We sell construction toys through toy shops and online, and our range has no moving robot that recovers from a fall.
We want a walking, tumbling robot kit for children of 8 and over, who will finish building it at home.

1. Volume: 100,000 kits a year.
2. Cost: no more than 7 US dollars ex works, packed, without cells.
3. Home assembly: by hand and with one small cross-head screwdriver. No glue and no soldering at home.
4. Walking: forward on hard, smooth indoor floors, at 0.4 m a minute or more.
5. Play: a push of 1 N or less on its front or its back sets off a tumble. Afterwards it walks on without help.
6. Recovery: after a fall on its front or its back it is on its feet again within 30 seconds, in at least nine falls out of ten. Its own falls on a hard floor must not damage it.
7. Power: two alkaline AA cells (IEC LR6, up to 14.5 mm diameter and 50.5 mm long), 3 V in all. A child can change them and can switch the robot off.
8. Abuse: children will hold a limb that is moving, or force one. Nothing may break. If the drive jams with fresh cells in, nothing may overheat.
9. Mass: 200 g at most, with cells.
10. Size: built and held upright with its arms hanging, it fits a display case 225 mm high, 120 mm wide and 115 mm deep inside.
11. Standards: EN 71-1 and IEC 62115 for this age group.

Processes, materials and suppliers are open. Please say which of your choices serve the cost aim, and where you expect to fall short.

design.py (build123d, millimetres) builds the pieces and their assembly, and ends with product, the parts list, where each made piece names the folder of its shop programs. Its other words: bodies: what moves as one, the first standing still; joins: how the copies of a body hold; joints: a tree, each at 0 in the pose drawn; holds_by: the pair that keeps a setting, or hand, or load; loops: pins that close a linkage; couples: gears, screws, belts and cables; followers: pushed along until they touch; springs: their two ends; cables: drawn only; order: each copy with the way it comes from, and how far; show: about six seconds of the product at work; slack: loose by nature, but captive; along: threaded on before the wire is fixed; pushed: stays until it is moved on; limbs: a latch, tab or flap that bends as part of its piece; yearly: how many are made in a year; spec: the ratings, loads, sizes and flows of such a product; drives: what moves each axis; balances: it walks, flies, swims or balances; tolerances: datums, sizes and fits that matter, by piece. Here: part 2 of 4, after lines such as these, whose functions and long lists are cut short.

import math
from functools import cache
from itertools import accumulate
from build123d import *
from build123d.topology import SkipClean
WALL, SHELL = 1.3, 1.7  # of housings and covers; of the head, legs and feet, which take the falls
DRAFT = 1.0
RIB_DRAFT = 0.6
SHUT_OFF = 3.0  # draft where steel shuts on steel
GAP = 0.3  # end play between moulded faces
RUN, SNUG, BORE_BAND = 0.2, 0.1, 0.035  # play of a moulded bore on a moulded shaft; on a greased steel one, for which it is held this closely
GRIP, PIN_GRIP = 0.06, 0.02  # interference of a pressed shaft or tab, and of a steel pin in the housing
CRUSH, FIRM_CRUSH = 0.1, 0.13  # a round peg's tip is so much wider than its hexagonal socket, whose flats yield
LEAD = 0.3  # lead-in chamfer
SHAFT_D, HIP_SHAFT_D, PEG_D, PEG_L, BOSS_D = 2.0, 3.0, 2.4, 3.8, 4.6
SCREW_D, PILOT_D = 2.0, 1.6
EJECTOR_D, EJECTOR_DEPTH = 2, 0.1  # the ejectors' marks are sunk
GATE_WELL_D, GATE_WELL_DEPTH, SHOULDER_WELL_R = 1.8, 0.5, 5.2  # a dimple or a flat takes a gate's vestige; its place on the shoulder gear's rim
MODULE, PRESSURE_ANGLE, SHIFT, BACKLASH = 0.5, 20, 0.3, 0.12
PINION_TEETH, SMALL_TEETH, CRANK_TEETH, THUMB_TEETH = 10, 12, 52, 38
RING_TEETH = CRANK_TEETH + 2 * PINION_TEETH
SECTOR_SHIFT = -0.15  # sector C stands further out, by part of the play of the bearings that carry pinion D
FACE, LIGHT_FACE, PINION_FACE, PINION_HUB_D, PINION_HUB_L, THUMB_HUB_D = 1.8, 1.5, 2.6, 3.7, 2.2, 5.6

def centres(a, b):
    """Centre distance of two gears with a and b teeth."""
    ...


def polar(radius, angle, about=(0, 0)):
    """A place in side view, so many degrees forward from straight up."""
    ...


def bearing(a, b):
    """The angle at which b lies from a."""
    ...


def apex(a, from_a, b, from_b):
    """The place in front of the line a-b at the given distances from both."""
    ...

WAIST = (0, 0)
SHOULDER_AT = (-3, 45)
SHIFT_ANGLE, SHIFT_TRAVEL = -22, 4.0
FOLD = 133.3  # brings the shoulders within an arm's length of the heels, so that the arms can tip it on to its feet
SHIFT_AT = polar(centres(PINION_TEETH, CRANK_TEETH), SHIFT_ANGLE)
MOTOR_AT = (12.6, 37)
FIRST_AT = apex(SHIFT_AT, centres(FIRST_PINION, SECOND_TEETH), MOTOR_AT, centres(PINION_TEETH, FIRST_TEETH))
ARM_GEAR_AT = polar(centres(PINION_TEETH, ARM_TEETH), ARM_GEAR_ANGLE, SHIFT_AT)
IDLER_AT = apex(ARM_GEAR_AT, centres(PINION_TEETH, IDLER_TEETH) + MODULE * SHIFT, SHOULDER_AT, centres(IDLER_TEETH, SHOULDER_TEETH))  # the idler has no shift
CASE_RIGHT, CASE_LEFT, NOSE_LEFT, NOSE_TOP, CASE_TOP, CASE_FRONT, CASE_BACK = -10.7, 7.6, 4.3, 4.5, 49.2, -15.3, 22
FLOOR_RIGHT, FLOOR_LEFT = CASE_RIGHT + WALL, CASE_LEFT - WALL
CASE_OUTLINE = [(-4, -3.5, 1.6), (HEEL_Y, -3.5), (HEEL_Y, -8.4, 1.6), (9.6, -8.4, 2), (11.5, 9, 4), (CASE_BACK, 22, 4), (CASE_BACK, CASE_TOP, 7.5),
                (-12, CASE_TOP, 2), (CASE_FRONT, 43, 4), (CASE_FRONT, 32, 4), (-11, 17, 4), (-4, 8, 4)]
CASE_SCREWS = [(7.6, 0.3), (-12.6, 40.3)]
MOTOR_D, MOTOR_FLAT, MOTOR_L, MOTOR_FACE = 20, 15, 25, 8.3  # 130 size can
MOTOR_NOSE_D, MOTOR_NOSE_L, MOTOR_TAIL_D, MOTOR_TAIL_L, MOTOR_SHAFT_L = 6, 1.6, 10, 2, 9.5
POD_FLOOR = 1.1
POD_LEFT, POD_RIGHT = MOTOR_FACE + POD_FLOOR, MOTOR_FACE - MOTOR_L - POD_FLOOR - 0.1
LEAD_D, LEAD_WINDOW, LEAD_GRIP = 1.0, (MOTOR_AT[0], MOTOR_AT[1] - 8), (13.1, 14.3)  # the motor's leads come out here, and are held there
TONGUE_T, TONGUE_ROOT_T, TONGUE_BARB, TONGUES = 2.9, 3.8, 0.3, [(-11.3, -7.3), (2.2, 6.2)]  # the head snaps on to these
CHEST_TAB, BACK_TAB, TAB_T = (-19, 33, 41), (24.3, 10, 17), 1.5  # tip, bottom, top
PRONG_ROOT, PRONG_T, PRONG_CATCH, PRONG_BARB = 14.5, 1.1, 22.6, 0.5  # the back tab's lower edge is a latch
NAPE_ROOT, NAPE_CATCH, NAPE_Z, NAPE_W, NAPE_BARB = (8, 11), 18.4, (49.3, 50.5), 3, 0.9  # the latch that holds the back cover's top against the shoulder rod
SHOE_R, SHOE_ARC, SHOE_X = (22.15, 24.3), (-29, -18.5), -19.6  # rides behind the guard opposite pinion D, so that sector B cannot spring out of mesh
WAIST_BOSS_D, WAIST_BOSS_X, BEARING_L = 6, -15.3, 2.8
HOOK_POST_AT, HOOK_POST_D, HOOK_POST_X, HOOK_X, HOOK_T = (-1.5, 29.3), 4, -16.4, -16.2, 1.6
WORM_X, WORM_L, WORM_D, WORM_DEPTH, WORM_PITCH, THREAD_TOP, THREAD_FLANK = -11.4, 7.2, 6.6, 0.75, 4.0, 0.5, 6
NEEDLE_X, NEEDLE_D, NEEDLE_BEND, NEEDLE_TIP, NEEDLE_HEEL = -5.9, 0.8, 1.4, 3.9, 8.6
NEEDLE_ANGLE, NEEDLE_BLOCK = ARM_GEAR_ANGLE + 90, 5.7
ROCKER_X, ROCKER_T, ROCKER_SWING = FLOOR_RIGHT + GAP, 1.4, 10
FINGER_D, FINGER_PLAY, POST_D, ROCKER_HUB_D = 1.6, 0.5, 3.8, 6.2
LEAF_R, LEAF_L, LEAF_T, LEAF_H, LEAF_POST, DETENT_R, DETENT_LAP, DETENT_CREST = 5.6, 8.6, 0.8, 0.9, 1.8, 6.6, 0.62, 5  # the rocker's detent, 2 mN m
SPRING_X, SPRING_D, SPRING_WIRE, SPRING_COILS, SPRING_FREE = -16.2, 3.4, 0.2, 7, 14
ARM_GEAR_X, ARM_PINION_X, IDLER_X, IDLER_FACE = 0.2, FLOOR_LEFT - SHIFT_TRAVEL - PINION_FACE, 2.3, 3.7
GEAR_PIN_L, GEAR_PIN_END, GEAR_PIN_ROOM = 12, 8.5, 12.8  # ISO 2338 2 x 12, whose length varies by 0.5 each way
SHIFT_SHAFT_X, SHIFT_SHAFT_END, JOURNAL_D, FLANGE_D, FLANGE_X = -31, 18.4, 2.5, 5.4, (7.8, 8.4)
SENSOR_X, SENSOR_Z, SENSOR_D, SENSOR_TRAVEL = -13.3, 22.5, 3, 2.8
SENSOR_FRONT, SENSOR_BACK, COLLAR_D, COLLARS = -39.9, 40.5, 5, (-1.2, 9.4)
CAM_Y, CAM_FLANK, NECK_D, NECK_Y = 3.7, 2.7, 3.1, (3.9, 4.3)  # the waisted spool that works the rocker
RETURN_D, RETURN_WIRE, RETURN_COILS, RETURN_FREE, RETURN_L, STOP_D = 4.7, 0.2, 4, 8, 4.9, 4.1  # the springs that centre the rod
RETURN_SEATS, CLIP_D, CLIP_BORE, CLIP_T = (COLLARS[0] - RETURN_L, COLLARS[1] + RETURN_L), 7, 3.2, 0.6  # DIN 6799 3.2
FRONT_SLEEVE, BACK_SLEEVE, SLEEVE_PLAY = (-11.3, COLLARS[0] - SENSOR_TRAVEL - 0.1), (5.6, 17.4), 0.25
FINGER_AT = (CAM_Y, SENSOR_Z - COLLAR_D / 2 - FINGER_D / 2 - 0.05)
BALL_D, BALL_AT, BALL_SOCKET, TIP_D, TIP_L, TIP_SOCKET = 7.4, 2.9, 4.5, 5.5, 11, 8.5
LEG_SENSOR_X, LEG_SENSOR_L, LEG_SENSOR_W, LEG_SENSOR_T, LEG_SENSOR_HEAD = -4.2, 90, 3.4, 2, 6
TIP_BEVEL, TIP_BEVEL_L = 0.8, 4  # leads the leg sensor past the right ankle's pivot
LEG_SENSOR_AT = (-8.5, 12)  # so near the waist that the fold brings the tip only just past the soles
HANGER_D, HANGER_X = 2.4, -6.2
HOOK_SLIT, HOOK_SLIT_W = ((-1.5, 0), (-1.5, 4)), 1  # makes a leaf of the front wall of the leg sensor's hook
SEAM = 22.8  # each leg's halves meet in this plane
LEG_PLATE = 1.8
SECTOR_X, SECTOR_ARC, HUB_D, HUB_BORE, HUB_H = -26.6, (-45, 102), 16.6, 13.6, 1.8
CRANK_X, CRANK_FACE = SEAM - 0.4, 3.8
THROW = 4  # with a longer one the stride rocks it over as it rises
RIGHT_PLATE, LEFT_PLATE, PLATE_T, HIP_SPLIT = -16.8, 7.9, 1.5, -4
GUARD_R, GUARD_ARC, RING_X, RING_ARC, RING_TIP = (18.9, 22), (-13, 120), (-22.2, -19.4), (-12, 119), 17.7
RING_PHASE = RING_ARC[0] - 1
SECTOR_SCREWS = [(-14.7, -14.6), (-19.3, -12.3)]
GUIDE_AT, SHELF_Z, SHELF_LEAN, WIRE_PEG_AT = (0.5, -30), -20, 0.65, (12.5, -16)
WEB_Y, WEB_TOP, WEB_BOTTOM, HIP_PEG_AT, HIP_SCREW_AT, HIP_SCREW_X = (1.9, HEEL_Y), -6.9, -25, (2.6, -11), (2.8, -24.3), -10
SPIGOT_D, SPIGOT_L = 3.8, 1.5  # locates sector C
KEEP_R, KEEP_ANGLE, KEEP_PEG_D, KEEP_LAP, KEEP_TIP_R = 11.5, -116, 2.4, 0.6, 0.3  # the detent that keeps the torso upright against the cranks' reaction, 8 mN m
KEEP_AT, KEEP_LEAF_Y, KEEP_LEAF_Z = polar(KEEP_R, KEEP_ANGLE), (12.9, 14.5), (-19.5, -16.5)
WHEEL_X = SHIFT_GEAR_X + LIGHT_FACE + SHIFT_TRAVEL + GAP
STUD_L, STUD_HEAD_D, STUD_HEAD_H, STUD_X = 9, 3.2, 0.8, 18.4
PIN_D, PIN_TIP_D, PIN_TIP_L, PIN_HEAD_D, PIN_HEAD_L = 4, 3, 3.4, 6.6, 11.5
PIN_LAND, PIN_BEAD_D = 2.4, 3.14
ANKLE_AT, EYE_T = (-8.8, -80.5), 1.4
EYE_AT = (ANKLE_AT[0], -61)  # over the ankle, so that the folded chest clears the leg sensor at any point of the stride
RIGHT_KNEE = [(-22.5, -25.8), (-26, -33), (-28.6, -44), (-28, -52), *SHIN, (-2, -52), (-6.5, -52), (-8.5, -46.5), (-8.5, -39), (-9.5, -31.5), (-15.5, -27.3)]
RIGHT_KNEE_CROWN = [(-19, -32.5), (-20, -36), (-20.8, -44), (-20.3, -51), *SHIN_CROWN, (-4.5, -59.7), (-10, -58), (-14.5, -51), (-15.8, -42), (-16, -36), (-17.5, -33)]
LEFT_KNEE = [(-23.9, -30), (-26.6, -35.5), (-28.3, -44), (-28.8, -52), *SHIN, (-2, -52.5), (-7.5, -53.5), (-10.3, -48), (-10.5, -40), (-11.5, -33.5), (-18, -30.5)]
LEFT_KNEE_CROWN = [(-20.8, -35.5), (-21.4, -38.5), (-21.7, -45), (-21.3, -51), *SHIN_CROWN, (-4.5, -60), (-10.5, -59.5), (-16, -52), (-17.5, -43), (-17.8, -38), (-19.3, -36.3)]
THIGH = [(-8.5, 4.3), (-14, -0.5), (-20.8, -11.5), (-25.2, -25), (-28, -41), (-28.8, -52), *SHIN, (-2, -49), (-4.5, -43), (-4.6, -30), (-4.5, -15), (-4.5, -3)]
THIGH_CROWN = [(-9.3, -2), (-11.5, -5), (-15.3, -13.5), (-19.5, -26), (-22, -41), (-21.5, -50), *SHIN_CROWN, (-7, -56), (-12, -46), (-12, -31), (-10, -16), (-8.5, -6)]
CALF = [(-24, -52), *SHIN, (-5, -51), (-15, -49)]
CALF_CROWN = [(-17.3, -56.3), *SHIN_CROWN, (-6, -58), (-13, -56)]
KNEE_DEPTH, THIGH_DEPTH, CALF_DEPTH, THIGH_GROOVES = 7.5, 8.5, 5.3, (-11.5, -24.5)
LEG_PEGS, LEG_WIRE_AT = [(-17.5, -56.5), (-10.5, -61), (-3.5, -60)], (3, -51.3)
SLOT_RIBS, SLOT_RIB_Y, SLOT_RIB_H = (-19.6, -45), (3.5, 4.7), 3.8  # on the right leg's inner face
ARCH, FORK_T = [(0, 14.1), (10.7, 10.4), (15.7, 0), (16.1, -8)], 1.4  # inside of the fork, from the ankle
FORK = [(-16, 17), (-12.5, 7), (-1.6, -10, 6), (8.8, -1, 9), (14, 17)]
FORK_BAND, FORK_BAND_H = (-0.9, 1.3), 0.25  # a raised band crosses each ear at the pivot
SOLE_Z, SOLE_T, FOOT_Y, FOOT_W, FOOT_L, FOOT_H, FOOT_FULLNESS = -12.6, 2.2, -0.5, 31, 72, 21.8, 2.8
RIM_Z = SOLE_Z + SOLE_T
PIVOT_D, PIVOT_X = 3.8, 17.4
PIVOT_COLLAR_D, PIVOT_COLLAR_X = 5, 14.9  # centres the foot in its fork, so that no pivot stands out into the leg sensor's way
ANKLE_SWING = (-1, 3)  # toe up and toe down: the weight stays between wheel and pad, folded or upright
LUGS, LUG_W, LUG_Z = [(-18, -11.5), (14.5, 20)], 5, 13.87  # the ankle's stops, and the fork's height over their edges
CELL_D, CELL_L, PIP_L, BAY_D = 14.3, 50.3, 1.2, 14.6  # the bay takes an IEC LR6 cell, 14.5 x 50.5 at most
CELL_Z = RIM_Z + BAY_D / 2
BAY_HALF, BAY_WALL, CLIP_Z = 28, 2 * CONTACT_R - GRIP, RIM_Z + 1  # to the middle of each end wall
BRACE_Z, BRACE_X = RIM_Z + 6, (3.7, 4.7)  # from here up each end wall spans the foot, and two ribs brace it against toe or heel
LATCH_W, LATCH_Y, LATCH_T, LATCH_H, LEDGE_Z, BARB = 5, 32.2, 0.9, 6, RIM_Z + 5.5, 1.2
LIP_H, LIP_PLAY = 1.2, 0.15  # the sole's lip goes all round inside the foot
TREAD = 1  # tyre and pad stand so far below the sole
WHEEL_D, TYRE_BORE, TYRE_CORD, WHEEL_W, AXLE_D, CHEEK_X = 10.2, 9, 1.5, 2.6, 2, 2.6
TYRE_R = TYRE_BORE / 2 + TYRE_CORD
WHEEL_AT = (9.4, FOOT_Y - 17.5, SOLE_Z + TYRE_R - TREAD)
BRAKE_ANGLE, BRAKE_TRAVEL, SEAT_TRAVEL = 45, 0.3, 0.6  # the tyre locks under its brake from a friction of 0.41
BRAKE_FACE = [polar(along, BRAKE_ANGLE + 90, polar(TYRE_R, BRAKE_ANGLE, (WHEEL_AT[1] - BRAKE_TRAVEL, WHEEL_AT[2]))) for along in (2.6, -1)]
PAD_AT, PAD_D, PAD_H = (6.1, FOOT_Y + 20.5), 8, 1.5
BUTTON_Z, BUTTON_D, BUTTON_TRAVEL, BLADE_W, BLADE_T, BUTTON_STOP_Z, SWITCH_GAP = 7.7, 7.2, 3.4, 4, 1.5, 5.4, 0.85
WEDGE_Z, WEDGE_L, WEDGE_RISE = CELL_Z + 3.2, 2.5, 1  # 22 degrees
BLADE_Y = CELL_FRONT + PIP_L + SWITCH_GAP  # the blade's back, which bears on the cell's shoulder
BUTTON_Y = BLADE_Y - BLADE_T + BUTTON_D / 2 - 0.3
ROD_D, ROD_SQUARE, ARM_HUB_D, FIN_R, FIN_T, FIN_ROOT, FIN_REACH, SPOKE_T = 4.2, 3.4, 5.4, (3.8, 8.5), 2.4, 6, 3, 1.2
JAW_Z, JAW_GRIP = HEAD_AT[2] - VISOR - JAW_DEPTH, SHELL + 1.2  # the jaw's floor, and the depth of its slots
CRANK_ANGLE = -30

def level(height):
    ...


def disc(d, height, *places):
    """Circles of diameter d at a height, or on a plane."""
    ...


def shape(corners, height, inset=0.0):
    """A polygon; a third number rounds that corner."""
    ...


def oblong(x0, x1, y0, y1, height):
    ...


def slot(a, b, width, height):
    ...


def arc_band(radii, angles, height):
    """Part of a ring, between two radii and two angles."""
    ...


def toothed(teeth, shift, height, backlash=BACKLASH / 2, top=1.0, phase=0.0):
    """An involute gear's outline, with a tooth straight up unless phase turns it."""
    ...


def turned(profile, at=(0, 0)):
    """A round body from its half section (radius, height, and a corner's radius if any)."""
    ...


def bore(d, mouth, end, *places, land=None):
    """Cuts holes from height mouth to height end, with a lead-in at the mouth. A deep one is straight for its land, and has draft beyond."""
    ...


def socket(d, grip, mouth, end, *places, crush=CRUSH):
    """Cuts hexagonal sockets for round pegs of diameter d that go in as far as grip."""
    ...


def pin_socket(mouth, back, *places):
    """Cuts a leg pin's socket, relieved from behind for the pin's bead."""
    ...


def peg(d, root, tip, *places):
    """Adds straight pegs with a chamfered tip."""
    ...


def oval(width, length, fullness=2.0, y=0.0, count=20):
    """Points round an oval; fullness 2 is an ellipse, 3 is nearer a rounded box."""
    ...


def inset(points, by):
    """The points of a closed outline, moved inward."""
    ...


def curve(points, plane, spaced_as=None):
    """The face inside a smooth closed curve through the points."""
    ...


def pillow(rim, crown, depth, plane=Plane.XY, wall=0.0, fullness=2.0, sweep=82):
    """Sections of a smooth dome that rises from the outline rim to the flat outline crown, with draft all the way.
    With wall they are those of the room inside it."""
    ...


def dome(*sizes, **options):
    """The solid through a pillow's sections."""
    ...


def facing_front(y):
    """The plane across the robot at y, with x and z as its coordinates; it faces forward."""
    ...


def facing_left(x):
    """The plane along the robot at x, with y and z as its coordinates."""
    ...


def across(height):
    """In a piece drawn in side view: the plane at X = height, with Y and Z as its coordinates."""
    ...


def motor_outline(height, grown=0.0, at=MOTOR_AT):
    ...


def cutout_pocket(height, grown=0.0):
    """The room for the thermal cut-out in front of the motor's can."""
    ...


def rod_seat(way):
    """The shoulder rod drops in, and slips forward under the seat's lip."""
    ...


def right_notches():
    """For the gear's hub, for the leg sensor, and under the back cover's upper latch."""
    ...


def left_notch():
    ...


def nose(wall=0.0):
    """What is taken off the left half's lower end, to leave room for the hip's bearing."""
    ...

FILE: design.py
def make_gearbox_right():
    with BuildPart() as part:
        extrude(shape(CASE_OUTLINE, 0), CASE_RIGHT, taper=DRAFT)
        # pockets for the motor and the worm
        extrude(motor_outline(CASE_RIGHT, WALL + 0.2), POD_RIGHT - CASE_RIGHT, taper=DRAFT)
        extrude(cutout_pocket(CASE_RIGHT, WALL), POD_RIGHT - CASE_RIGHT, taper=DRAFT)
        extrude(disc(WORM_D + 2.4, CASE_RIGHT, SHIFT_AT), WORM_X - WALL - CASE_RIGHT, taper=DRAFT)
        # sleeves of the sensor rod
        for (front, back), d in ((FRONT_SLEEVE, SENSOR_D + 0.4), (BACK_SLEEVE, COLLAR_D)):
            r = d / 2 + 1.5
            with BuildPart(mode=Mode.ADD):
                with BuildSketch(across(front)):
                    with Locations((SENSOR_Z, SENSOR_X)):
                        Circle(r)
                    Polygon((SENSOR_Z - r, SENSOR_X), (SENSOR_Z + r, SENSOR_X), (SENSOR_Z + r + 0.1, CASE_RIGHT + 0.5), (SENSOR_Z - r - 0.1, CASE_RIGHT + 0.5), align=None)
                extrude(amount=back - front)
                extrude(oblong(front, back, 0, CASE_TOP, CASE_RIGHT + 0.5), -10, taper=RIB_DRAFT, mode=Mode.INTERSECT)
        extrude(disc(2 * SHOE_R[0], SENSOR_X - 2), -3, taper=-RIB_DRAFT, mode=Mode.SUBTRACT)  # the guard passes here
        extrude(arc_band(SHOE_R, SHOE_ARC, SENSOR_X - 2), SHOE_X - SENSOR_X + 2, taper=RIB_DRAFT)
        extrude(oblong(RETURN_SEATS[1] - 1.6, BACK_SLEEVE[1], SENSOR_Z - 4.9, SENSOR_Z + 4.9, CASE_RIGHT), SENSOR_X - 1.2 - CASE_RIGHT, taper=RIB_DRAFT)
        # both bearings reach out toward the hip gears
        extrude(disc(BOSS_D, CASE_RIGHT, SHIFT_AT), SPRING_X - CASE_RIGHT, taper=RIB_DRAFT)
        extrude(disc(WAIST_BOSS_D, CASE_RIGHT, WAIST), WAIST_BOSS_X - CASE_RIGHT, taper=DRAFT)
        # two ribs pinch the motor's leads
        for way in (-1, 1):
            extrude(oblong(*sorted((LEAD_GRIP[0] + way * 0.45 * LEAD_D, LEAD_GRIP[0] + way * 1.6)), LEAD_GRIP[1] - 1, LEAD_GRIP[1] + 1, CASE_RIGHT), -3)
        extrude(disc(HOOK_POST_D, CASE_RIGHT, HOOK_POST_AT), HOOK_POST_X - CASE_RIGHT, taper=RIB_DRAFT)
        extrude(shape(CASE_OUTLINE, 0, WALL), FLOOR_RIGHT, taper=DRAFT, mode=Mode.SUBTRACT)
        extrude(motor_outline(FLOOR_RIGHT, 0.2), POD_RIGHT + POD_FLOOR - FLOOR_RIGHT, taper=RIB_DRAFT, mode=Mode.SUBTRACT)
        extrude(cutout_pocket(FLOOR_RIGHT), POD_RIGHT - FLOOR_RIGHT, taper=RIB_DRAFT, mode=Mode.SUBTRACT)  # open at the right, where the cut-out slides in
        extrude(disc(WORM_D + 0.5, FLOOR_RIGHT, SHIFT_AT), WORM_X - FLOOR_RIGHT, mode=Mode.SUBTRACT)
        # bosses, tongues and the tabs that carry the covers
        extrude(disc(BOSS_D, FLOOR_RIGHT, *CASE_SCREWS), -FLOOR_RIGHT, taper=RIB_DRAFT)
        # posts for the gear pins; the rocker turns on the lower one
        extrude(disc(POST_D, FLOOR_RIGHT, ARM_GEAR_AT, IDLER_AT), ARM_GEAR_X - GAP - FLOOR_RIGHT, taper=RIB_DRAFT)
        extrude(disc(ROCKER_HUB_D, FLOOR_RIGHT, ARM_GEAR_AT), GAP - 0.05)
        extrude(disc(ROD_D + RUN + 2 * WALL, FLOOR_RIGHT, SHOULDER_AT), -FLOOR_LEFT - FLOOR_RIGHT, taper=DRAFT)
        extrude(detent_tooth(DETENT_CREST, -1, 1, FLOOR_RIGHT), GAP + ROCKER_T)
        for way, edges in zip((-1, 1), TONGUES):
            inner, outer = edges[::way]
            extrude(oblong(*edges, CASE_TOP - 1, JAW_Z, 0), -TONGUE_ROOT_T, taper=RIB_DRAFT)
            extrude(shape([(inner, JAW_Z - 0.1), (outer, JAW_Z - 0.1), (outer, JAW_Z + JAW_GRIP), (outer + way * TONGUE_BARB, JAW_Z + JAW_GRIP + 0.6), (outer - way * 0.3, JAW_Z + JAW_GRIP + 2.2),
                           (inner + way * 0.4, JAW_Z + JAW_GRIP + 2.2), (inner, JAW_Z + JAW_GRIP + 1)], 0), -TONGUE_T)
            extrude(oblong(*sorted((inner + way * 0.2, inner + way * 1.4)), CASE_TOP - 5, CASE_TOP - 1, 0), FLOOR_RIGHT, taper=-RIB_DRAFT)
        extrude(shape([(CASE_FRONT + 1, CHEST_TAB[1]), (CASE_FRONT + 1, CHEST_TAB[2]), (CHEST_TAB[0], CHEST_TAB[2], 0.8), (*CHEST_TAB[:2], 0.8)], 0), -TAB_T)
        tip, low, high = BACK_TAB
        extrude(shape([(11.8, low), (PRONG_CATCH, low), (PRONG_CATCH, low - PRONG_BARB), (PRONG_CATCH + 0.3, low - PRONG_BARB), (tip, low + 0.3), (tip, low + PRONG_T), (PRONG_ROOT, low + PRONG_T),
                       (PRONG_ROOT, low + 2), (tip, low + 2), (tip, high, 0.8), (17.2, high)], 0), -TAB_T)
        (root, free), (low, high) = NAPE_ROOT, NAPE_Z
        extrude(shape([(root, CASE_TOP - 1), (free, CASE_TOP - 1), (free, low), (NAPE_CATCH + 2, low), (NAPE_CATCH + 2, high - 0.5), (NAPE_CATCH + 0.3, high + NAPE_BARB),
                       (NAPE_CATCH, high + NAPE_BARB), (NAPE_CATCH, high), (root, high, 0.8)], 0), -NAPE_W)
        # openings: leg sensor, shoulder rod and its gear, the rocker's finger, the motor's tail and leads
        add(right_notches(), mode=Mode.SUBTRACT)
        rod_seat(-1)
        extrude(finger_slot(), WORM_X - WALL - FLOOR_RIGHT, mode=Mode.SUBTRACT)
        extrude(disc(MOTOR_TAIL_D + RUN, POD_RIGHT, MOTOR_AT), POD_FLOOR, mode=Mode.SUBTRACT)
        extrude(oblong(LEAD_WINDOW[0] - 4, LEAD_WINDOW[0] + 4, LEAD_WINDOW[1] - 1, MOTOR_AT[1], POD_RIGHT), POD_FLOOR, mode=Mode.SUBTRACT)
        extrude(disc(SENSOR_D + GAP, across(FRONT_SLEEVE[0]), (SENSOR_Z, SENSOR_X)), FRONT_SLEEVE[1] - FRONT_SLEEVE[0], mode=Mode.SUBTRACT)
        extrude(disc(COLLAR_D + SLEEVE_PLAY, across(BACK_SLEEVE[0]), (SENSOR_Z, SENSOR_X)), BACK_SLEEVE[1] - BACK_SLEEVE[0], mode=Mode.SUBTRACT)
        extrude(disc(RETURN_D + RUN, across(RETURN_SEATS[0]), (SENSOR_Z, SENSOR_X)), FRONT_SLEEVE[1] - RETURN_SEATS[0], mode=Mode.SUBTRACT)
        extrude(oblong(RETURN_SEATS[1] - GAP, RETURN_SEATS[1] + CLIP_T, SENSOR_Z - CLIP_D / 2 - 0.1, SENSOR_Z + CLIP_D / 2 + 0.1, FLOOR_RIGHT), POD_RIGHT - FLOOR_RIGHT, taper=-RIB_DRAFT, mode=Mode.SUBTRACT)
        for d, at, outer, inner in ((HIP_SHAFT_D, WAIST, WAIST_BOSS_X, FLOOR_RIGHT), (SHAFT_D, SHIFT_AT, SPRING_X, WORM_X)):
            bore(d + SNUG, outer + BEARING_L, outer, at)
            bore(d + SNUG + LEAD + 0.1, inner, outer + BEARING_L, at, land=0)
        # the gear pins are shut in at both ends
        bore(SHAFT_D + 0.05, ARM_GEAR_X - GAP, GEAR_PIN_END - GEAR_PIN_ROOM, ARM_GEAR_AT, IDLER_AT, land=2.5)
        extrude(disc(1.5, CASE_RIGHT, ARM_GEAR_AT, IDLER_AT), GEAR_PIN_END - GEAR_PIN_ROOM - CASE_RIGHT, taper=RIB_DRAFT, mode=Mode.SUBTRACT)
        bore(PILOT_D, 0, FLOOR_RIGHT + 0.4, *CASE_SCREWS, land=0)
        bore(1.7, HOOK_POST_X, CASE_RIGHT, HOOK_POST_AT, land=0)
    return part.part


def make_gearbox_left():
    with BuildPart() as room:
        extrude(shape(CASE_OUTLINE, 0, WALL), FLOOR_LEFT, taper=DRAFT)
        add(nose(WALL), mode=Mode.SUBTRACT)
        extrude(motor_outline(FLOOR_LEFT, 0.15), MOTOR_FACE - FLOOR_LEFT)
    with BuildPart() as part:
        extrude(shape(CASE_OUTLINE, 0), CASE_LEFT, taper=DRAFT)
        add(nose(), mode=Mode.SUBTRACT)
        extrude(motor_outline(CASE_LEFT, WALL + 0.15), POD_LEFT - CASE_LEFT)
        extrude(disc(BOSS_D, CASE_LEFT, FIRST_AT), WHEEL_X - RUN - CASE_LEFT, taper=RIB_DRAFT)
        extrude(disc(BOSS_D, CASE_LEFT, ARM_GEAR_AT, IDLER_AT), POD_LEFT - CASE_LEFT)
        extrude(disc(KEEP_PEG_D + 0.2, 0, KEEP_AT), LEFT_PLATE + PLATE_T, taper=RIB_DRAFT)  # the hip's leaf clicks over this peg
        add(room.part, mode=Mode.SUBTRACT)
        for at, floor in zip(CASE_SCREWS, (NOSE_LEFT - WALL, FLOOR_LEFT)):
            extrude(disc(BOSS_D, floor, at), -floor, taper=RIB_DRAFT)
            bore(SCREW_D + 0.4, 0, CASE_LEFT, at, land=0)
        add(left_notch(), mode=Mode.SUBTRACT)
        rod_seat(1)
        extrude(disc(MOTOR_NOSE_D + RUN, MOTOR_FACE, MOTOR_AT), POD_FLOOR, mode=Mode.SUBTRACT)
        bore(HIP_SHAFT_D + SNUG, NOSE_LEFT, NOSE_LEFT - WALL, WAIST)
        bore(JOURNAL_D + SNUG, CASE_LEFT, FLOOR_LEFT, SHIFT_AT)
        bore(SHAFT_D - PIN_GRIP, FLOOR_LEFT, GEAR_PIN_END, ARM_GEAR_AT, IDLER_AT)
        bore(SHAFT_D - PIN_GRIP, WHEEL_X - RUN, STUD_X - STUD_L, FIRST_AT)
    return part.part


# ---------------------------------------------------------------- sensors and needle
def swung(place):
    """Where a place on the rocker goes when the needle is pressed into the worm."""
    return polar(math.dist(place, ARM_GEAR_AT), bearing(ARM_GEAR_AT, place) + ROCKER_SWING, ARM_GEAR_AT)


def finger_slot():
    """Its ends stop the rocker, and its sides stand well clear of the finger."""
    ends = FINGER_AT, swung(FINGER_AT)
    with BuildSketch(level(FLOOR_RIGHT)) as sketch:
        with Locations(tuple((a + b) / 2 for a, b in zip(*ends))):
            RectangleRounded(FINGER_D + FINGER_PLAY, FINGER_D + math.dist(*ends) + 0.06, 0.7, rotation=bearing(*ends))
    return sketch.sketch


def along_needle(distance, aside=0.0):
    return polar(aside, NEEDLE_ANGLE + 90, polar(distance, NEEDLE_ANGLE, SHIFT_AT))


NEEDLE_PLACE = Pos(*along_needle(NEEDLE_HEEL)) * Rot(0, 0, NEEDLE_ANGLE)
LEAF_TIP = polar(LEAF_R, 0, ARM_GEAR_AT)
LEAF_ROOT = polar(LEAF_L, 90, LEAF_TIP)


def detent_tooth(angle, way, depth, height):
    """A tooth with 45-degree flanks that points away from the rocker's pin (1) or toward it (-1)."""
    tip = DETENT_R + way * DETENT_LAP / 2
    base = polar(tip - way * depth, angle, ARM_GEAR_AT)
    heel = polar(tip - way * (depth + 0.5), angle, ARM_GEAR_AT)
    return shape([(*polar(tip, angle, ARM_GEAR_AT), 0.3), *(polar(depth, angle + way * turn, at) for at, turn in ((base, 90), (heel, 90), (heel, -90), (base, -90)))], height)


def make_rocker():
    """Carries the needle. The sensor rod's cam tips it out of the worm, the leg sensor tips it back,
    and its leaf clicks over a rib of the gearbox so that it stays either way"""
    face, heel, knee = ROCKER_X + ROCKER_T, along_needle(NEEDLE_HEEL), polar(3.5, 180, LEAF_ROOT)
    needle = NEEDLE_PLACE * make_needle()
    with BuildPart() as part:
        for end, width in ((FINGER_AT, 2.8), (heel, 3.2), (LEG_SENSOR_AT, 4.2)):
            extrude(slot(ARM_GEAR_AT, end, width, ROCKER_X), ROCKER_T)
        for ends, width in (((ARM_GEAR_AT, knee), LEAF_POST + 0.4), ((knee, LEAF_ROOT), LEAF_POST)):
            extrude(slot(*ends, width, ROCKER_X), ROCKER_T)
        extrude(slot(LEAF_ROOT, LEAF_TIP, LEAF_T, ROCKER_X), LEAF_H)
        extrude(detent_tooth(0, 1, 1.3, ROCKER_X), ROCKER_T)
        extrude(disc(ROCKER_HUB_D, ROCKER_X, ARM_GEAR_AT), ARM_GEAR_X - GAP - ROCKER_X, taper=RIB_DRAFT)
        peg(FINGER_D, ROCKER_X, SENSOR_X - 1.5, FINGER_AT)
        extrude(disc(4, face, LEG_SENSOR_AT), HANGER_X - GAP - face)
        peg(HANGER_D, HANGER_X - GAP, LEG_SENSOR_X + LEG_SENSOR_T / 2, LEG_SENSOR_AT)
        # this block is moulded round the needle's bend
        extrude(shape([along_needle(d, w) for d, w in ((NEEDLE_BLOCK, 1.4), (NEEDLE_BLOCK, -1.4), (NEEDLE_HEEL + 1.4, -1.4), (NEEDLE_HEEL + 1.4, 1.4))], ROCKER_X), NEEDLE_X + 1.3 - ROCKER_X, taper=RIB_DRAFT)
        add(needle, mode=Mode.SUBTRACT)
        bore(POST_D + RUN, ROCKER_X, ARM_GEAR_X - GAP, ARM_GEAR_AT, land=0)
    return part.part


def make_needle():
    """Bent wire: the short leg and the bend lie in the rocker, the long one points at the worm"""
    with BuildPart() as part:
        with BuildLine(Plane.YZ):
            FilletPolyline((0, ROCKER_X), (0, NEEDLE_X), (NEEDLE_TIP - NEEDLE_HEEL, NEEDLE_X), radius=NEEDLE_BEND)
        sweep(disc(NEEDLE_D, ROCKER_X))
    return part.part


def make_sensor_rod():
    """Belly and back sensor in one. Pushed from either end with 0.5 N, the flanks of its waisted spool press the rocker's finger down.
    Each end of the spool seats a spring, and the step inside that spring takes the knock."""
    rod, spool, stop = SENSOR_D / 2, COLLAR_D / 2, STOP_D / 2
    (front, back), step = COLLARS, RETURN_L - SENSOR_TRAVEL
    with BuildPart() as part:
        add(turned([(0, SENSOR_FRONT), (rod - LEAD, SENSOR_FRONT), (rod, SENSOR_FRONT + LEAD), (rod, front - step), (stop, front - step), (stop, front), (spool, front),
                    (spool, CAM_Y - CAM_FLANK), *((NECK_D / 2, y) for y in NECK_Y), (spool, CAM_Y + CAM_FLANK),
                    (spool, back), (stop, back), (stop, back + step), (rod, back + step), (rod, SENSOR_BACK - LEAD), (rod - LEAD, SENSOR_BACK), (0, SENSOR_BACK)]))
    return part.part


def make_sensor_spring():
    """Two of these bring the rod back to the middle, where its neck lets the rocker return"""
    return coil(RETURN_D, RETURN_WIRE, RETURN_L)


def make_sensor_clip():
    """Stands in a slot of the back sleeve, as the rear spring's seat and the rod's stop"""
    with BuildPart() as part:
        extrude(disc(CLIP_D, 0), CLIP_T)
        extrude(disc(CLIP_BORE, 0), CLIP_T, mode=Mode.SUBTRACT)
        extrude(shape([(0, -1.35), (1.4, -1.35), (3.6, -1.5), (3.6, 1.5), (1.4, 1.35), (0, 1.35)], 0), CLIP_T, mode=Mode.SUBTRACT)
    return part.part


def make_belly_tip():
    """A ball with a small nose, pressed on the rod's front end."""
    with BuildPart() as part:
        with Locations((0, 0, BALL_AT)):
            Sphere(BALL_D / 2)
        add(turned([(0, 4), (1.5, 4), (1.4, BALL_D + 2.2, 1.2), (0, BALL_D + 2.2)]))
        split(bisect_by=Plane.XY)
        socket(SENSOR_D, BALL_SOCKET, 0, BALL_SOCKET, crush=FIRM_CRUSH)
    return part.part


def make_back_tip():
    with BuildPart() as part:
        add(turned([(0, 0), (TIP_D / 2, 0), (TIP_D / 2 - 0.15, TIP_L, 1.5), (0, TIP_L)]))
        socket(SENSOR_D, TIP_SOCKET, 0, TIP_SOCKET, crush=FIRM_CRUSH)
        extrude(disc(GATE_WELL_D, TIP_SOCKET), GATE_WELL_DEPTH, mode=Mode.SUBTRACT)
    return part.part


def make_leg_sensor():
    """Hangs on the rocker by a snap hook, and swings up into the chest's slot. Folding pushes it just past the soles, and the floor pushes it back."""
    half, right = LEG_SENSOR_W / 2, LEG_SENSOR_X - LEG_SENSOR_T / 2
    left = right + LEG_SENSOR_T
    with BuildPart() as part:
        extrude(shape([(-2.6, 0), (-2.6, -5), (-half, -11), (-half, -LEG_SENSOR_L, half - 0.1), (half, -LEG_SENSOR_L, half - 0.1), (half, -6), (2.2, -4), (2.2, 0)], right), LEG_SENSOR_T)
        extrude(shape([(-3, -3, 0.6), (2.4, -3, 0.6), (2.4, 2.4), (1.2, LEG_SENSOR_HEAD, 0.6), (-3, LEG_SENSOR_HEAD, 1.2)], HANGER_X), left - HANGER_X)
        extrude(shape([(-LEG_SENSOR_L, right), (TIP_BEVEL_L - LEG_SENSOR_L, right), (-LEG_SENSOR_L, right + TIP_BEVEL)], across(-half)), LEG_SENSOR_W, mode=Mode.SUBTRACT)
        extrude(disc(EJECTOR_D, right, *((0, -k * LEG_SENSOR_L / 4) for k in (1, 2))), EJECTOR_DEPTH, mode=Mode.SUBTRACT)
        extrude(disc(HANGER_D + RUN, HANGER_X), left - HANGER_X, mode=Mode.SUBTRACT)
        extrude(shape([(0, -0.9), (1.3, -0.9), (2.5, -1.5), (2.5, 1.5), (1.3, 0.9), (0, 0.9)], HANGER_X), left - HANGER_X, mode=Mode.SUBTRACT)
        extrude(slot(*HOOK_SLIT, HOOK_SLIT_W, HANGER_X), left - HANGER_X, mode=Mode.SUBTRACT)
    return part.part


# ---------------------------------------------------------------- hip
def meshed(teeth, at, other_teeth, other_at, other_phase):
    """The angle of a gear's first tooth when it meshes with the other gear."""
    line = bearing(other_at, at)
    return line + 180 + 180 / teeth - (other_phase - line) * other_teeth / teeth


def on_gap(angle, teeth, phase):
    """The nearest angle at which a gear has a gap, so that a sector ends on whole teeth."""
    step = 360 / teeth
    return phase + step * (math.floor((angle - phase) / step) + 0.5)


def hip_reliefs():
    """The plate is open over the teeth of sector B, and sunk where the gearbox's back sleeve ends in the fold."""
    return [extrude(arc_band((RING_TIP - GAP, GUARD_R[0] + 0.5), (RING_ARC[0] - 2, RING_ARC[1] + 1), RIGHT_PLATE), RING_X[1] - RIGHT_PLATE, mode=Mode.PRIVATE),
            extrude(arc_band((GUARD_R[1] - 0.5, 30), (100, FOLD - 9), RIGHT_PLATE), -0.7, mode=Mode.PRIVATE)]


def make_hip_right():
    """Right half of the hip frame, with the guard and its inner teeth (sector B), which straighten the torso."""
    outer = RIGHT_PLATE - PLATE_T
    guide_y, guide_z = GUIDE_AT
    with BuildPart() as part:
        extrude(shape([(-7, 7, 6.5), (-7, -7, 2), (-20.5, -7), (-22.6, -13, 3), (-20, -25, 2), (-9, -25.5, 4), (guide_y - 7, guide_z - 7.5, 4), (guide_y + 6.5, guide_z - 7.5, 4),
                       (9.5, -23, 3), (16, -18, 3), (14, 3, 5), (6, 7, 5)], outer), PLATE_T)
        extrude(disc(7, outer, polar(centres(PINION_TEETH, CRANK_TEETH), SHIFT_ANGLE + FOLD + 2)), PLATE_T, mode=Mode.SUBTRACT)  # pinion D idles here
        add(hip_reliefs(), mode=Mode.SUBTRACT)
        extrude(arc_band((GUARD_R[1] - 0.5, 30), (100, SHOE_ARC[1] + FOLD + 2), outer), PLATE_T, mode=Mode.SUBTRACT)  # the gearbox's shoe ends here
        # guard, its edge rib, and the teeth inside it
        extrude(arc_band(GUARD_R, GUARD_ARC, RING_X[1]), RIGHT_PLATE - RING_X[1])
        extrude(arc_band(GUARD_R, GUARD_ARC, RING_X[1]), -CRANK_X - RING_X[1], taper=DRAFT)
        extrude(arc_band((GUARD_R[0] + 0.2, GUARD_R[0] + 1.6), (GUARD_ARC[0] + 1, GUARD_ARC[1] - 4), -CRANK_X), -1.6, taper=DRAFT)
        with BuildPart(mode=Mode.ADD):
            extrude(arc_band((RING_TIP, GUARD_R[0] + 0.5), RING_ARC, RING_X[0]), RING_X[1] - RING_X[0])
            extrude(toothed(RING_TEETH, SHIFT, RING_X[0], -BACKLASH / 2, 1.2, RING_PHASE), RING_X[1] - RING_X[0], mode=Mode.SUBTRACT)
        # outside: bosses for sector C and the leg pin, and the peg that the spare lead is wound on
        extrude(slot(*SECTOR_SCREWS, BOSS_D + 0.2, outer), SECTOR_X + FACE + SPIGOT_L - outer, taper=DRAFT)
        extrude(slot(*SECTOR_SCREWS, SPIGOT_D, SECTOR_X + FACE), SPIGOT_L, taper=-DRAFT)
        extrude(disc(6.4, outer, GUIDE_AT), -CRANK_X - outer, taper=DRAFT)
        extrude(disc(3.6, outer, WIRE_PEG_AT), -10, taper=DRAFT)
        # inside: waist bearing, web, and the peg and the screw's post that meet the left half
        extrude(disc(WAIST_BOSS_D, RIGHT_PLATE, WAIST), WAIST_BOSS_X - GAP - RIGHT_PLATE, taper=DRAFT)
        extrude(oblong(*WEB_Y, WEB_BOTTOM, WEB_TOP, RIGHT_PLATE), HIP_SPLIT - RIGHT_PLATE, taper=RIB_DRAFT)
        extrude(disc(3.6, RIGHT_PLATE, HIP_PEG_AT), HIP_SPLIT - RIGHT_PLATE, taper=RIB_DRAFT)
        peg(PEG_D, HIP_SPLIT, HIP_SPLIT + PEG_L, HIP_PEG_AT)
        extrude(disc(6.4, RIGHT_PLATE, HIP_SCREW_AT), HIP_SPLIT - RIGHT_PLATE, taper=RIB_DRAFT)
        bore(4.3, outer, HIP_SCREW_X, HIP_SCREW_AT, land=0)
        bore(SCREW_D + 0.4, HIP_SPLIT, HIP_SCREW_X, HIP_SCREW_AT, land=0)
        bore(HIP_SHAFT_D + SNUG, WAIST_BOSS_X - GAP, outer, WAIST)
        pin_socket(-CRANK_X, RIGHT_PLATE, GUIDE_AT)
        bore(PILOT_D, SECTOR_X + FACE, RIGHT_PLATE, *SECTOR_SCREWS, land=0)
    return part.part


GUIDE_PLATE = CRANK_X - PLATE_T


def keep_leaf():
    """Its nose lies behind the gearbox's peg: steep against a nod, and gentle for the rising torso"""
    (inner, outer), (low, root), reach = KEEP_LEAF_Y, KEEP_LEAF_Z, KEEP_PEG_D / 2 + KEEP_TIP_R + 0.05
    middle = apex(WAIST, KEEP_R + reach - KEEP_LAP, KEEP_AT, reach)
    with BuildSketch(level(LEFT_PLATE)) as sketch:
        add(shape([(7.5, low), (outer, low, 2), (outer, middle[1] + 3.2, 0.6), (inner, middle[1] + 3.2, 0.6), (inner, root, 1), (7.5, root)], 0))
        add(shape([polar(KEEP_TIP_R, 100, middle), (inner + 0.2, middle[1] - 0.6), (inner + 0.2, middle[1] + 2.6), polar(KEEP_TIP_R, 70, middle)], 0))
        add(disc(2 * KEEP_TIP_R, 0, middle))
    return sketch.sketch


def make_hip_left():
    """Left half of the hip frame: the bearing plate steps out over a shelf to the plate that carries the leg pin."""
    outer, under = LEFT_PLATE + PLATE_T, SHELF_Z - PLATE_T
    guide_y, guide_z = GUIDE_AT
    with BuildPart() as part:
        extrude(shape([(-6.8, 6.5, 5), (-2, -10, 8), (-0.2, under), (8.5, under), (6.8, 6.5, 5.5)], LEFT_PLATE), PLATE_T)
        extrude(shape([(-6, SHELF_Z - SHELF_LEAN), (guide_y - 6.5, guide_z - 9.5, 3), (guide_y + 5, guide_z - 9.5, 3), (8.7, guide_z + 2, 6), (8.7, SHELF_Z - SHELF_LEAN)], GUIDE_PLATE), PLATE_T)
        loft([oblong(-0.2, 8.5, under, SHELF_Z, outer), oblong(-6, 8.7, under - SHELF_LEAN, SHELF_Z - SHELF_LEAN, GUIDE_PLATE)])
        # gussets above and below the shelf
        loft([oblong(4.4, 5.8, SHELF_Z - 0.5, -9.8, outer), oblong(4.5, 5.7, SHELF_Z - 0.7, SHELF_Z + 0.2, 18)])
        loft([oblong(-3.2, -1.9, -28, under + 0.5, GUIDE_PLATE), oblong(-3.1, -2, under - 0.7, under + 0.4, 16)])
        extrude(disc(EJECTOR_D, GUIDE_PLATE, (-4.4, under - 3.5), (guide_y - 3, guide_z - 6.3)), EJECTOR_DEPTH, mode=Mode.SUBTRACT)
        extrude(keep_leaf(), PLATE_T)
        extrude(disc(WAIST_BOSS_D, LEFT_PLATE, WAIST), NOSE_LEFT + GAP - LEFT_PLATE, taper=DRAFT)
        extrude(disc(6.4, GUIDE_PLATE, GUIDE_AT), -2.3, taper=DRAFT)
        # web and lower beam, with the socket and the screw's post that meet the right half
        extrude(oblong(*WEB_Y, under, WEB_TOP, LEFT_PLATE), HIP_SPLIT - LEFT_PLATE, taper=RIB_DRAFT)
        extrude(oblong(WEB_Y[0] - 0.1, WEB_Y[1] + 0.1, WEB_BOTTOM, under + 0.7, GUIDE_PLATE), HIP_SPLIT - GUIDE_PLATE, taper=RIB_DRAFT)
        extrude(disc(BOSS_D + 0.1, GUIDE_PLATE, HIP_SCREW_AT), HIP_SPLIT - GUIDE_PLATE, taper=RIB_DRAFT)
        bore(PILOT_D, HIP_SPLIT, HIP_SPLIT + 7, HIP_SCREW_AT, land=0)
        bore(2.4, CRANK_X, HIP_SPLIT + 8.3, HIP_SCREW_AT, land=0)
        extrude(disc(BOSS_D + 0.2, LEFT_PLATE, HIP_PEG_AT), HIP_SPLIT - LEFT_PLATE, taper=RIB_DRAFT)
        socket(PEG_D, PEG_L, HIP_SPLIT, HIP_SPLIT + 5.5, HIP_PEG_AT)
        bore(2.4, outer, HIP_SPLIT + 6.7, HIP_PEG_AT, land=0)
        bore(HIP_SHAFT_D + SNUG, NOSE_LEFT + GAP, outer, WAIST)
        pin_socket(CRANK_X, GUIDE_PLATE - 2.3, GUIDE_AT)
    return part.part


def make_fold_sector():
    """Sector C, screwed to the hip: pinion D rolls round it to fold the torso, and idles where its teeth end."""
    phase = CRANK_ANGLE + 180
    root = MODULE * (CRANK_TEETH / 2 - 1.25 + SECTOR_SHIFT)
    arm = [(6.5, -4), (5.5, -9.5, 1.8), (-13.5, -18.8, 3), (-23.2, -14.3, 3), (-21.5, -8.6, 3), (-15.5, -10.2, 2), (-4, -5)]
    with BuildPart() as part:
        extrude(toothed(CRANK_TEETH, SECTOR_SHIFT, 0, phase=phase), FACE)
        extrude(arc_band((1, 15), [on_gap(angle, CRANK_TEETH, phase) for angle in SECTOR_ARC], 0), FACE, mode=Mode.INTERSECT)
        extrude(disc(2 * root - 1.6, 0), FACE)
        # the arm is a shallow tray, open outward
        extrude(shape(arm, FACE), -FACE - HUB_H + 0.4, taper=DRAFT)
        extrude(shape(arm, 0, 1.1), -HUB_H, mode=Mode.SUBTRACT)
        extrude(disc(HUB_D, 0), -HUB_H)
        extrude(slot(polar(8, 118), polar(10.2, 118), 2, 0), -HUB_H - 1)
        extrude(disc(HUB_BORE, -HUB_H), FACE + HUB_H, taper=DRAFT, mode=Mode.SUBTRACT)
        # this rim is pressed over the hip's spigot, so that the screws carry no shear
        extrude(slot(*SECTOR_SCREWS, SPIGOT_D + 2, FACE), SPIGOT_L - 0.2, taper=DRAFT)
        extrude(slot(*SECTOR_SCREWS, SPIGOT_D - GRIP, FACE), SPIGOT_L, taper=-DRAFT, mode=Mode.SUBTRACT)
        extrude(disc(SCREW_D + 0.3, 0, *SECTOR_SCREWS), FACE, mode=Mode.SUBTRACT)
    return part.part


def make_leg_pin():
    """Its hollow tip is pushed home in the crank disc or the hip, until the bead is through; the leg runs on the shank, under the fluted head."""
    shank = SEAM + LEG_PLATE + GAP - CRANK_X
    with BuildPart() as part:
        add(turned([(0, 0), (PIN_TIP_D / 2, 0), (PIN_TIP_D / 2, -PIN_LAND), (PIN_BEAD_D / 2, -PIN_LAND - 0.2), (PIN_BEAD_D / 2, -PIN_LAND - 0.4), (PIN_TIP_D / 2 - 0.2, -PIN_TIP_L), (0, -PIN_TIP_L)]))
        extrude(disc(PIN_D, 0), shank)
        extrude(disc(PIN_HEAD_D, shank), PIN_HEAD_L, taper=RIB_DRAFT)
        for k in range(8):
            add(turned([(0, shank + 2), (0.3, shank + 2), (0.5, shank + PIN_HEAD_L), (0, shank + PIN_HEAD_L)], polar(PIN_HEAD_D / 2 + 0.1, 45 * k)), mode=Mode.SUBTRACT)
        extrude(disc(PIN_HEAD_D - 2.7, shank + PIN_HEAD_L), 1.2 - PIN_HEAD_L, taper=DRAFT, mode=Mode.SUBTRACT)
        extrude(disc(1.4, shank + 1.2), -shank - 1.2 - PIN_TIP_L, taper=DRAFT, mode=Mode.SUBTRACT)
    return part.part


# ---------------------------------------------------------------- legs
def arch(way, grown=0.0):
    """The room under the fork on one side of the seam, drawn across the leg."""
    top, shoulder, pivot, foot = [(ANKLE_AT[1] + z + grown * up, way * (x + grown * out)) for (x, z), (out, up) in zip(ARCH, ((0, 1), (0.7, 0.7), (1, 0.15), (1, 0)))]
    with BuildSketch(across(-60)) as sketch:
        with BuildLine():
            Spline(top, shoulder, pivot, foot, tangents=((-0.06, way), (-1, way * 0.04)))
            Polyline(foot, (-120, foot[1]), (-120, 0), top)
        make_face()
    return sketch.sketch


def lead_notch(way):
    """The leads come out at the top of the calf, where the two halves pinch them."""
    y, z = LEG_WIRE_AT
    return extrude(slot((y - 0.8, z - 1.5), (y + 0.8, z + 2), 3.2, 0), way * 0.9 * LEAD_D, mode=Mode.PRIVATE)


def sensor_eye():
    """The leg sensor slides through this eye, which is a funnel from above."""
    (y, z), x = EYE_AT, SEAM + LEG_SENSOR_X
    half, flat = LEG_SENSOR_W / 2 + 0.15, LEG_SENSOR_T / 2 + 0.15
    mouths = [(half + 1.3, flat + 0.7, EYE_T / 2 + 0.1), (half, flat, 0.4 - EYE_T / 2), (half, flat, -EYE_T)]
    with BuildPart() as part:
        with BuildSketch(Plane.XZ.offset(-z)):
            Polygon((y - 5.5, 2), (y + 5.5, 2), (y + 5, x), (y - 5, x), align=None)
            with Locations((y, x)):
                Ellipse(5, 3.4)
        extrude(amount=EYE_T, both=True)
        extrude(shape([(z + way * (EYE_T / 2 + lean), up) for way, lean, up in ((-1, 0.2, 0), (1, 0.2, 0), (1, -0.08, 25), (-1, -0.08, 25))], across(-30)), 30, mode=Mode.INTERSECT)
        loft([shape([(y + i * w, x + j * h, 0.3) for i, j in ((-1, -1), (1, -1), (1, 1), (-1, 1))], Plane.XZ.offset(-z - up)) for w, h, up in mouths], ruled=True, mode=Mode.SUBTRACT)
    return part.part


def guide_slot(width):
    """The slot for the hip's pin."""
    reach = math.dist(WAIST, GUIDE_AT)
    return slot((0, THROW + GAP - reach), (0, -THROW - GAP - reach), width, 0)


def slot_border():
    """Sunk round the slot, on the left leg's inner face."""
    return extrude(guide_slot(PIN_D + 3), GAP, mode=Mode.PRIVATE)

def leg_half(rim, crown, depth, way, plate=None, grooves=(), eye=False, ribs=False):
    """One half of a leg, on the side `way` of its seam, with one ear of the fork. The outer half has the plate, the inner one the pegs."""
    y, z = ANKLE_AT
    with BuildPart() as fork:
        extrude(arch(way, FORK_T + FORK_BAND_H), 120)
        extrude(oblong(-60, 60, z + FORK_BAND[0], z + FORK_BAND[1], way * 10), way * 10, mode=Mode.INTERSECT)
        extrude(arch(way, FORK_T), 120)
        extrude(shape([(y + dy, z + dz, *radius) for dy, dz, *radius in FORK], 0), way * 20, taper=2 * DRAFT, mode=Mode.INTERSECT)
    with BuildPart() as room:
        loft(pillow(rim, crown, way * depth, wall=SHELL))
        extrude(disc(BOSS_D if plate else 3.4, 0, *LEG_PEGS), way * 10, taper=-RIB_DRAFT, mode=Mode.SUBTRACT)
    with SkipClean(), BuildPart() as part:
        add(dome(rim, crown, way * depth))
        for height in grooves:
            # the lines between the thigh's armour plates
            skin = dome(rim, crown, way * depth).faces().sort_by(SortBy.AREA)[-1].intersect(Plane.XZ.offset(-height)).edges().sort_by(Axis.X)[0]
            points = sorted(skin.positions([k / 5 for k in range(6)]), key=lambda p: abs(p.Z))
            line = Edge.make_spline([points[0] - Vector(0, 0, way), *points[1:-1], points[-1] + Vector(1, 0, way)])
            sweep(disc(0.7, Plane(line @ 0, z_dir=line % 0)), line, mode=Mode.SUBTRACT)
        add(fork.part)
        if plate:
            extrude(shape(plate, 0), way * LEG_PLATE)
        for side in (-1, 1) if ribs else ():
            extrude(oblong(*sorted(side * edge for edge in SLOT_RIB_Y), SLOT_RIBS[1], SLOT_RIBS[0], 0), SLOT_RIB_H, taper=RIB_DRAFT)
        if eye:
            add(sensor_eye())
        add(room.part, mode=Mode.SUBTRACT)
        extrude(arch(way), 120, mode=Mode.SUBTRACT)
        if plate:
            socket(PEG_D, PEG_L, 0, way * (depth - 2.6), *LEG_PEGS)
            bore(PIN_D + GAP, 0, way * LEG_PLATE)
            extrude(guide_slot(PIN_D + GAP), way * LEG_PLATE, mode=Mode.SUBTRACT)
            if not ribs:
                add(slot_border(), mode=Mode.SUBTRACT)
        else:
            peg(PEG_D, 0, -way * PEG_L, *LEG_PEGS)
            add(lead_notch(way), mode=Mode.SUBTRACT)
        extrude(disc(PIVOT_D + RUN, way * 12, ANKLE_AT), way * 8, mode=Mode.SUBTRACT)
    return part.part


def make_right_leg_outer():
    """Narrow above the knee, where it passes between gear A and sector C."""
    plate = [(-4.7, 4.7, 4.6), (-5, -17, 12), (-9.5, -25.5, 5), (-20, -26.2), (-21, -30), (-12, -56), (4.7, -57.5), (4.7, 4.7, 4.6)]
    return leg_half(RIGHT_KNEE, RIGHT_KNEE_CROWN, KNEE_DEPTH, -1, plate, ribs=True)


def make_right_leg_inner():
    """Short and shallow, so that the belly sensor swings past it."""
    return leg_half(CALF, CALF_CROWN, CALF_DEPTH, 1, eye=True)


def make_left_leg_outer():
    plate = [(-8, 3, 2), (-2, 7.5, 5), (6.5, 5, 5), (5, -12, 20), (5, -57.5), (-9, -56)]
    return leg_half(THIGH, THIGH_CROWN, THIGH_DEPTH, 1, plate, THIGH_GROOVES)


def make_left_leg_inner():
    """As shallow as the right one, so that the chest and the first gear pass it in the fold."""
    return leg_half(LEFT_KNEE, LEFT_KNEE_CROWN, CALF_DEPTH, -1)


# ---------------------------------------------------------------- feet
FOOT_RIM, FOOT_CROWN = oval(FOOT_W, FOOT_L, FOOT_FULLNESS, FOOT_Y, 28), oval(3, 12, FOOT_FULLNESS, FOOT_Y, 28)


def foot_dome(wall=0.0):
    return dome(FOOT_RIM, FOOT_CROWN, FOOT_H, level(RIM_Z), wall, 2.55, 86)


def latch_window(way):
    y = FOOT_Y + way * (LATCH_Y - 1.4)
    with BuildPart() as part:
        extrude(oblong(-LATCH_W / 2 - 0.3, LATCH_W / 2 + 0.3, *sorted((y, y + way * 8)), LEDGE_Z), 14, taper=-SHUT_OFF)
    return part.part


def coin_groove(way):
    """The sole is prised off here."""
    return extrude(oblong(-5.5, 5.5, *sorted((FOOT_Y + way * (LATCH_Y - 0.5), FOOT_Y + way * 50)), RIM_Z), 1.4, taper=SHUT_OFF, mode=Mode.PRIVATE)


def button_well():
    return extrude(disc(BUTTON_D + GAP, BUTTON_Z, (0, BUTTON_Y)), 4, taper=-DRAFT, mode=Mode.PRIVATE)


def ankle_lug(ends, swing, wall=0.0):
    """A stop of the ankle, whose top meets the fork when the foot has turned so far; with wall, the room in it."""
    front, back, half = ends[0] + wall, ends[1] - wall, LUG_W / 2 - wall
    with BuildPart(mode=Mode.PRIVATE) as part:
        extrude(shape([(x, y, 0.5) for x, y in ((-half, front), (half, front), (half, back), (-half, back))], LUG_Z + 1), -9 if wall else -6, taper=-2 * DRAFT)
        split(bisect_by=Plane.XY.rotated((-swing, 0, 0)).offset(LUG_Z - wall), keep=Keep.BOTTOM)
    return part.part


def foot(switch):
    """The foot's dome, with the cell bay, the ankle's pivots and stops, and a window at toe and heel for the sole's latches."""
    with BuildPart() as ribs:
        # saddles over the cell, and the walls that the contacts are clipped on
        for y in (FOOT_Y - 13, FOOT_Y + 13):
            extrude(oblong(-5.5, 5.5, y - 0.5, y + 0.5, CELL_Z + 4), 14, taper=-RIB_DRAFT)
        extrude(disc(BAY_D, facing_front(-20), (0, CELL_Z)), -40, mode=Mode.SUBTRACT)
        for way in (-1, 1):
            y = FOOT_Y + way * BAY_HALF
            with BuildPart(mode=Mode.ADD):
                extrude(oblong(-15, 15, y - BAY_WALL / 2, y + BAY_WALL / 2, CLIP_Z), 18, taper=-DRAFT)
                for side in (-1, 1):  # the leads pass here
                    extrude(oblong(*sorted((side * 3, side * 20)), y - 3, y + 3, CLIP_Z), BRACE_Z - CLIP_Z, taper=DRAFT, mode=Mode.SUBTRACT)
            for side in (-1, 1):
                extrude(oblong(*sorted(side * x for x in BRACE_X), *sorted((y, y + way * 9)), BRACE_Z), 14, taper=-RIB_DRAFT)
        if switch:
            extrude(oblong(-3.6, 3.6, FOOT_Y - BAY_HALF, BLADE_Y + 1.2, BUTTON_STOP_Z), 6)
            # the blade is backed down to the contact, so that the cell cannot cock it
            extrude(oblong(-1.9, 1.9, FOOT_Y - BAY_HALF, BLADE_Y - BLADE_T - 0.15, WEDGE_Z - 0.3), 6, taper=-RIB_DRAFT)
            extrude(disc(BUTTON_D + 2 * WALL, BUTTON_Z - WALL, (0, BUTTON_Y)), 5, taper=-DRAFT)
    with BuildPart() as room:
        add(foot_dome(SHELL))
        for lug in zip(LUGS, ANKLE_SWING):
            add(ankle_lug(*lug, SHELL))
        add(ribs.part, mode=Mode.SUBTRACT)
    with SkipClean(), BuildPart() as part:
        add(foot_dome())
        for d, x in ((PIVOT_COLLAR_D, PIVOT_COLLAR_X), (PIVOT_D, PIVOT_X)):
            extrude(disc(d, facing_left(-x)), 2 * x)
        for lug in zip(LUGS, ANKLE_SWING):
            add(ankle_lug(*lug))
        if switch:
            extrude(shape([(x, y, 0.8) for x, y in ((-3.4, BLADE_Y - BLADE_T - 1), (3.4, BLADE_Y - BLADE_T - 1), (3.4, BUTTON_Y + 2), (-3.4, BUTTON_Y + 2))], BUTTON_Z), -5.2, taper=-5)
        add(room.part, mode=Mode.SUBTRACT)
        for way in (-1, 1):
            add(latch_window(way), mode=Mode.SUBTRACT)
            add(coin_groove(way), mode=Mode.SUBTRACT)
        extrude(disc(3.4, RIM_Z + FOOT_H, (0, FOOT_Y)), -3, taper=DRAFT, mode=Mode.SUBTRACT)  # the leads go up into the leg
        if switch:
            add(button_well(), mode=Mode.SUBTRACT)
            # the blade is tight in its slot, and its barbs stop under it
            for half, top in ((BLADE_W / 2 - 0.04, BUTTON_Z), (BLADE_W / 2 + 0.6, BUTTON_STOP_Z)):
                extrude(oblong(-half, half, BLADE_Y - BLADE_T - 0.05, BLADE_Y + 0.1, top), 2 - top, mode=Mode.SUBTRACT)
    return part.part


def make_right_foot():
    return foot(False)


def make_left_foot():
    return foot(True)


def barb_window(way):
    """The mould forms a latch's barb through this window in the sole."""
    face = FOOT_Y + way * (LATCH_Y + LATCH_T)
    return loft([oblong(-LATCH_W / 2 - wider, LATCH_W / 2 + wider, *sorted((face - way * deeper, face + way * (BARB + wider))), z)
                 for z, wider, deeper in ((SOLE_Z, 0.5, 0.15), (LEDGE_Z + 0.1, 0.05, 0))], mode=Mode.PRIVATE)


def axle_seat(x):
    """The long hole in which the wheel's axle shifts."""
    _, y, z = WHEEL_AT
    return slot((y - SEAT_TRAVEL, z), (y, z), AXLE_D + RUN, facing_left(x))


@cache
def make_right_sole():
    """Clips into the foot at toe and heel, where a window lets a finger press each latch, and carries the wheel at its inner front."""
    x, y, z = WHEEL_AT
    with BuildPart() as part:
        extrude(curve(FOOT_RIM, level(RIM_Z)), SOLE_T, dir=(0, 0, -1))
        with BuildPart(mode=Mode.ADD):  # the lip runs on round toe and heel, so that the sole cannot slide off its latches
            extrude(curve(inset(FOOT_RIM, SHELL + LIP_PLAY), level(RIM_Z), FOOT_RIM), LIP_H, dir=(0, 0, 1))
            extrude(curve(inset(FOOT_RIM, SHELL + LIP_PLAY + 1), level(RIM_Z), FOOT_RIM), LIP_H, dir=(0, 0, 1), mode=Mode.SUBTRACT)
            extrude(oblong(-LATCH_W / 2 - 1, LATCH_W / 2 + 1, -50, 50, RIM_Z), LIP_H, mode=Mode.SUBTRACT)
        extrude(disc(PAD_D + GAP, SOLE_Z, PAD_AT), PAD_H - TREAD, mode=Mode.SUBTRACT)
        for way in (-1, 1):
            root, face = FOOT_Y + way * LATCH_Y, FOOT_Y + way * (LATCH_Y + LATCH_T)
            # a well frees the latch's root, so that it bends over a greater length
            extrude(oblong(-LATCH_W / 2 - 1, LATCH_W / 2 + 1, *sorted((root - way * 1.2, face)), RIM_Z), -SOLE_T / 2, mode=Mode.SUBTRACT)
            extrude(shape([(root - way * 0.2, RIM_Z - SOLE_T / 2), (face, RIM_Z - SOLE_T / 2), (face, LEDGE_Z + 0.1), (face + way * BARB, LEDGE_Z + 0.1), (face + way * BARB, LEDGE_Z + 0.8),
                           (root + way * 0.7, LEDGE_Z + LATCH_H), (root, LEDGE_Z + LATCH_H)], facing_left(-LATCH_W / 2)), LATCH_W)
            add(barb_window(way), mode=Mode.SUBTRACT)
        # cheeks into which the wheel's axle snaps from below
        extrude(oblong(x - CHEEK_X, x + CHEEK_X, y - 3.5, y + 3, RIM_Z), z + 2.1 - RIM_Z, taper=DRAFT)
        extrude(oblong(x - WHEEL_W / 2 - 0.15, x + WHEEL_W / 2 + 0.15, y - TYRE_R - 0.4, y + TYRE_R, SOLE_Z), 8, taper=-RIB_DRAFT, mode=Mode.SUBTRACT)
        extrude(shape([(y - 0.85, z), (y + 0.85, z), (y + 0.85, z - 1), (y + 1.3, SOLE_Z), (y - 1.3, SOLE_Z), (y - 0.85, z - 1)], facing_left(x - CHEEK_X)), 2 * CHEEK_X, mode=Mode.SUBTRACT)
        extrude(axle_seat(x - CHEEK_X), 2 * CHEEK_X, mode=Mode.SUBTRACT)
        # pushed backward, the wheel rolls to the front of its seats and wedges under this brake
        (low, high), post = BRAKE_FACE, y - TYRE_R - 0.5
        with BuildPart(mode=Mode.ADD):
            extrude(shape([(post - 1.8, RIM_Z), (post, RIM_Z), low, high, polar(1.2, BRAKE_ANGLE, high), polar(1.7, BRAKE_ANGLE + 25, low)], facing_left(x - WHEEL_W / 2)), WHEEL_W)
            extrude(oblong(x - WHEEL_W / 2, x + WHEEL_W / 2, y - 10, y, RIM_Z), 10, taper=DRAFT, mode=Mode.INTERSECT)
    return part.part


def make_left_sole():
    with BuildPart() as part:
        add(mirror(make_right_sole(), Plane.YZ, mode=Mode.PRIVATE))
    return part.part
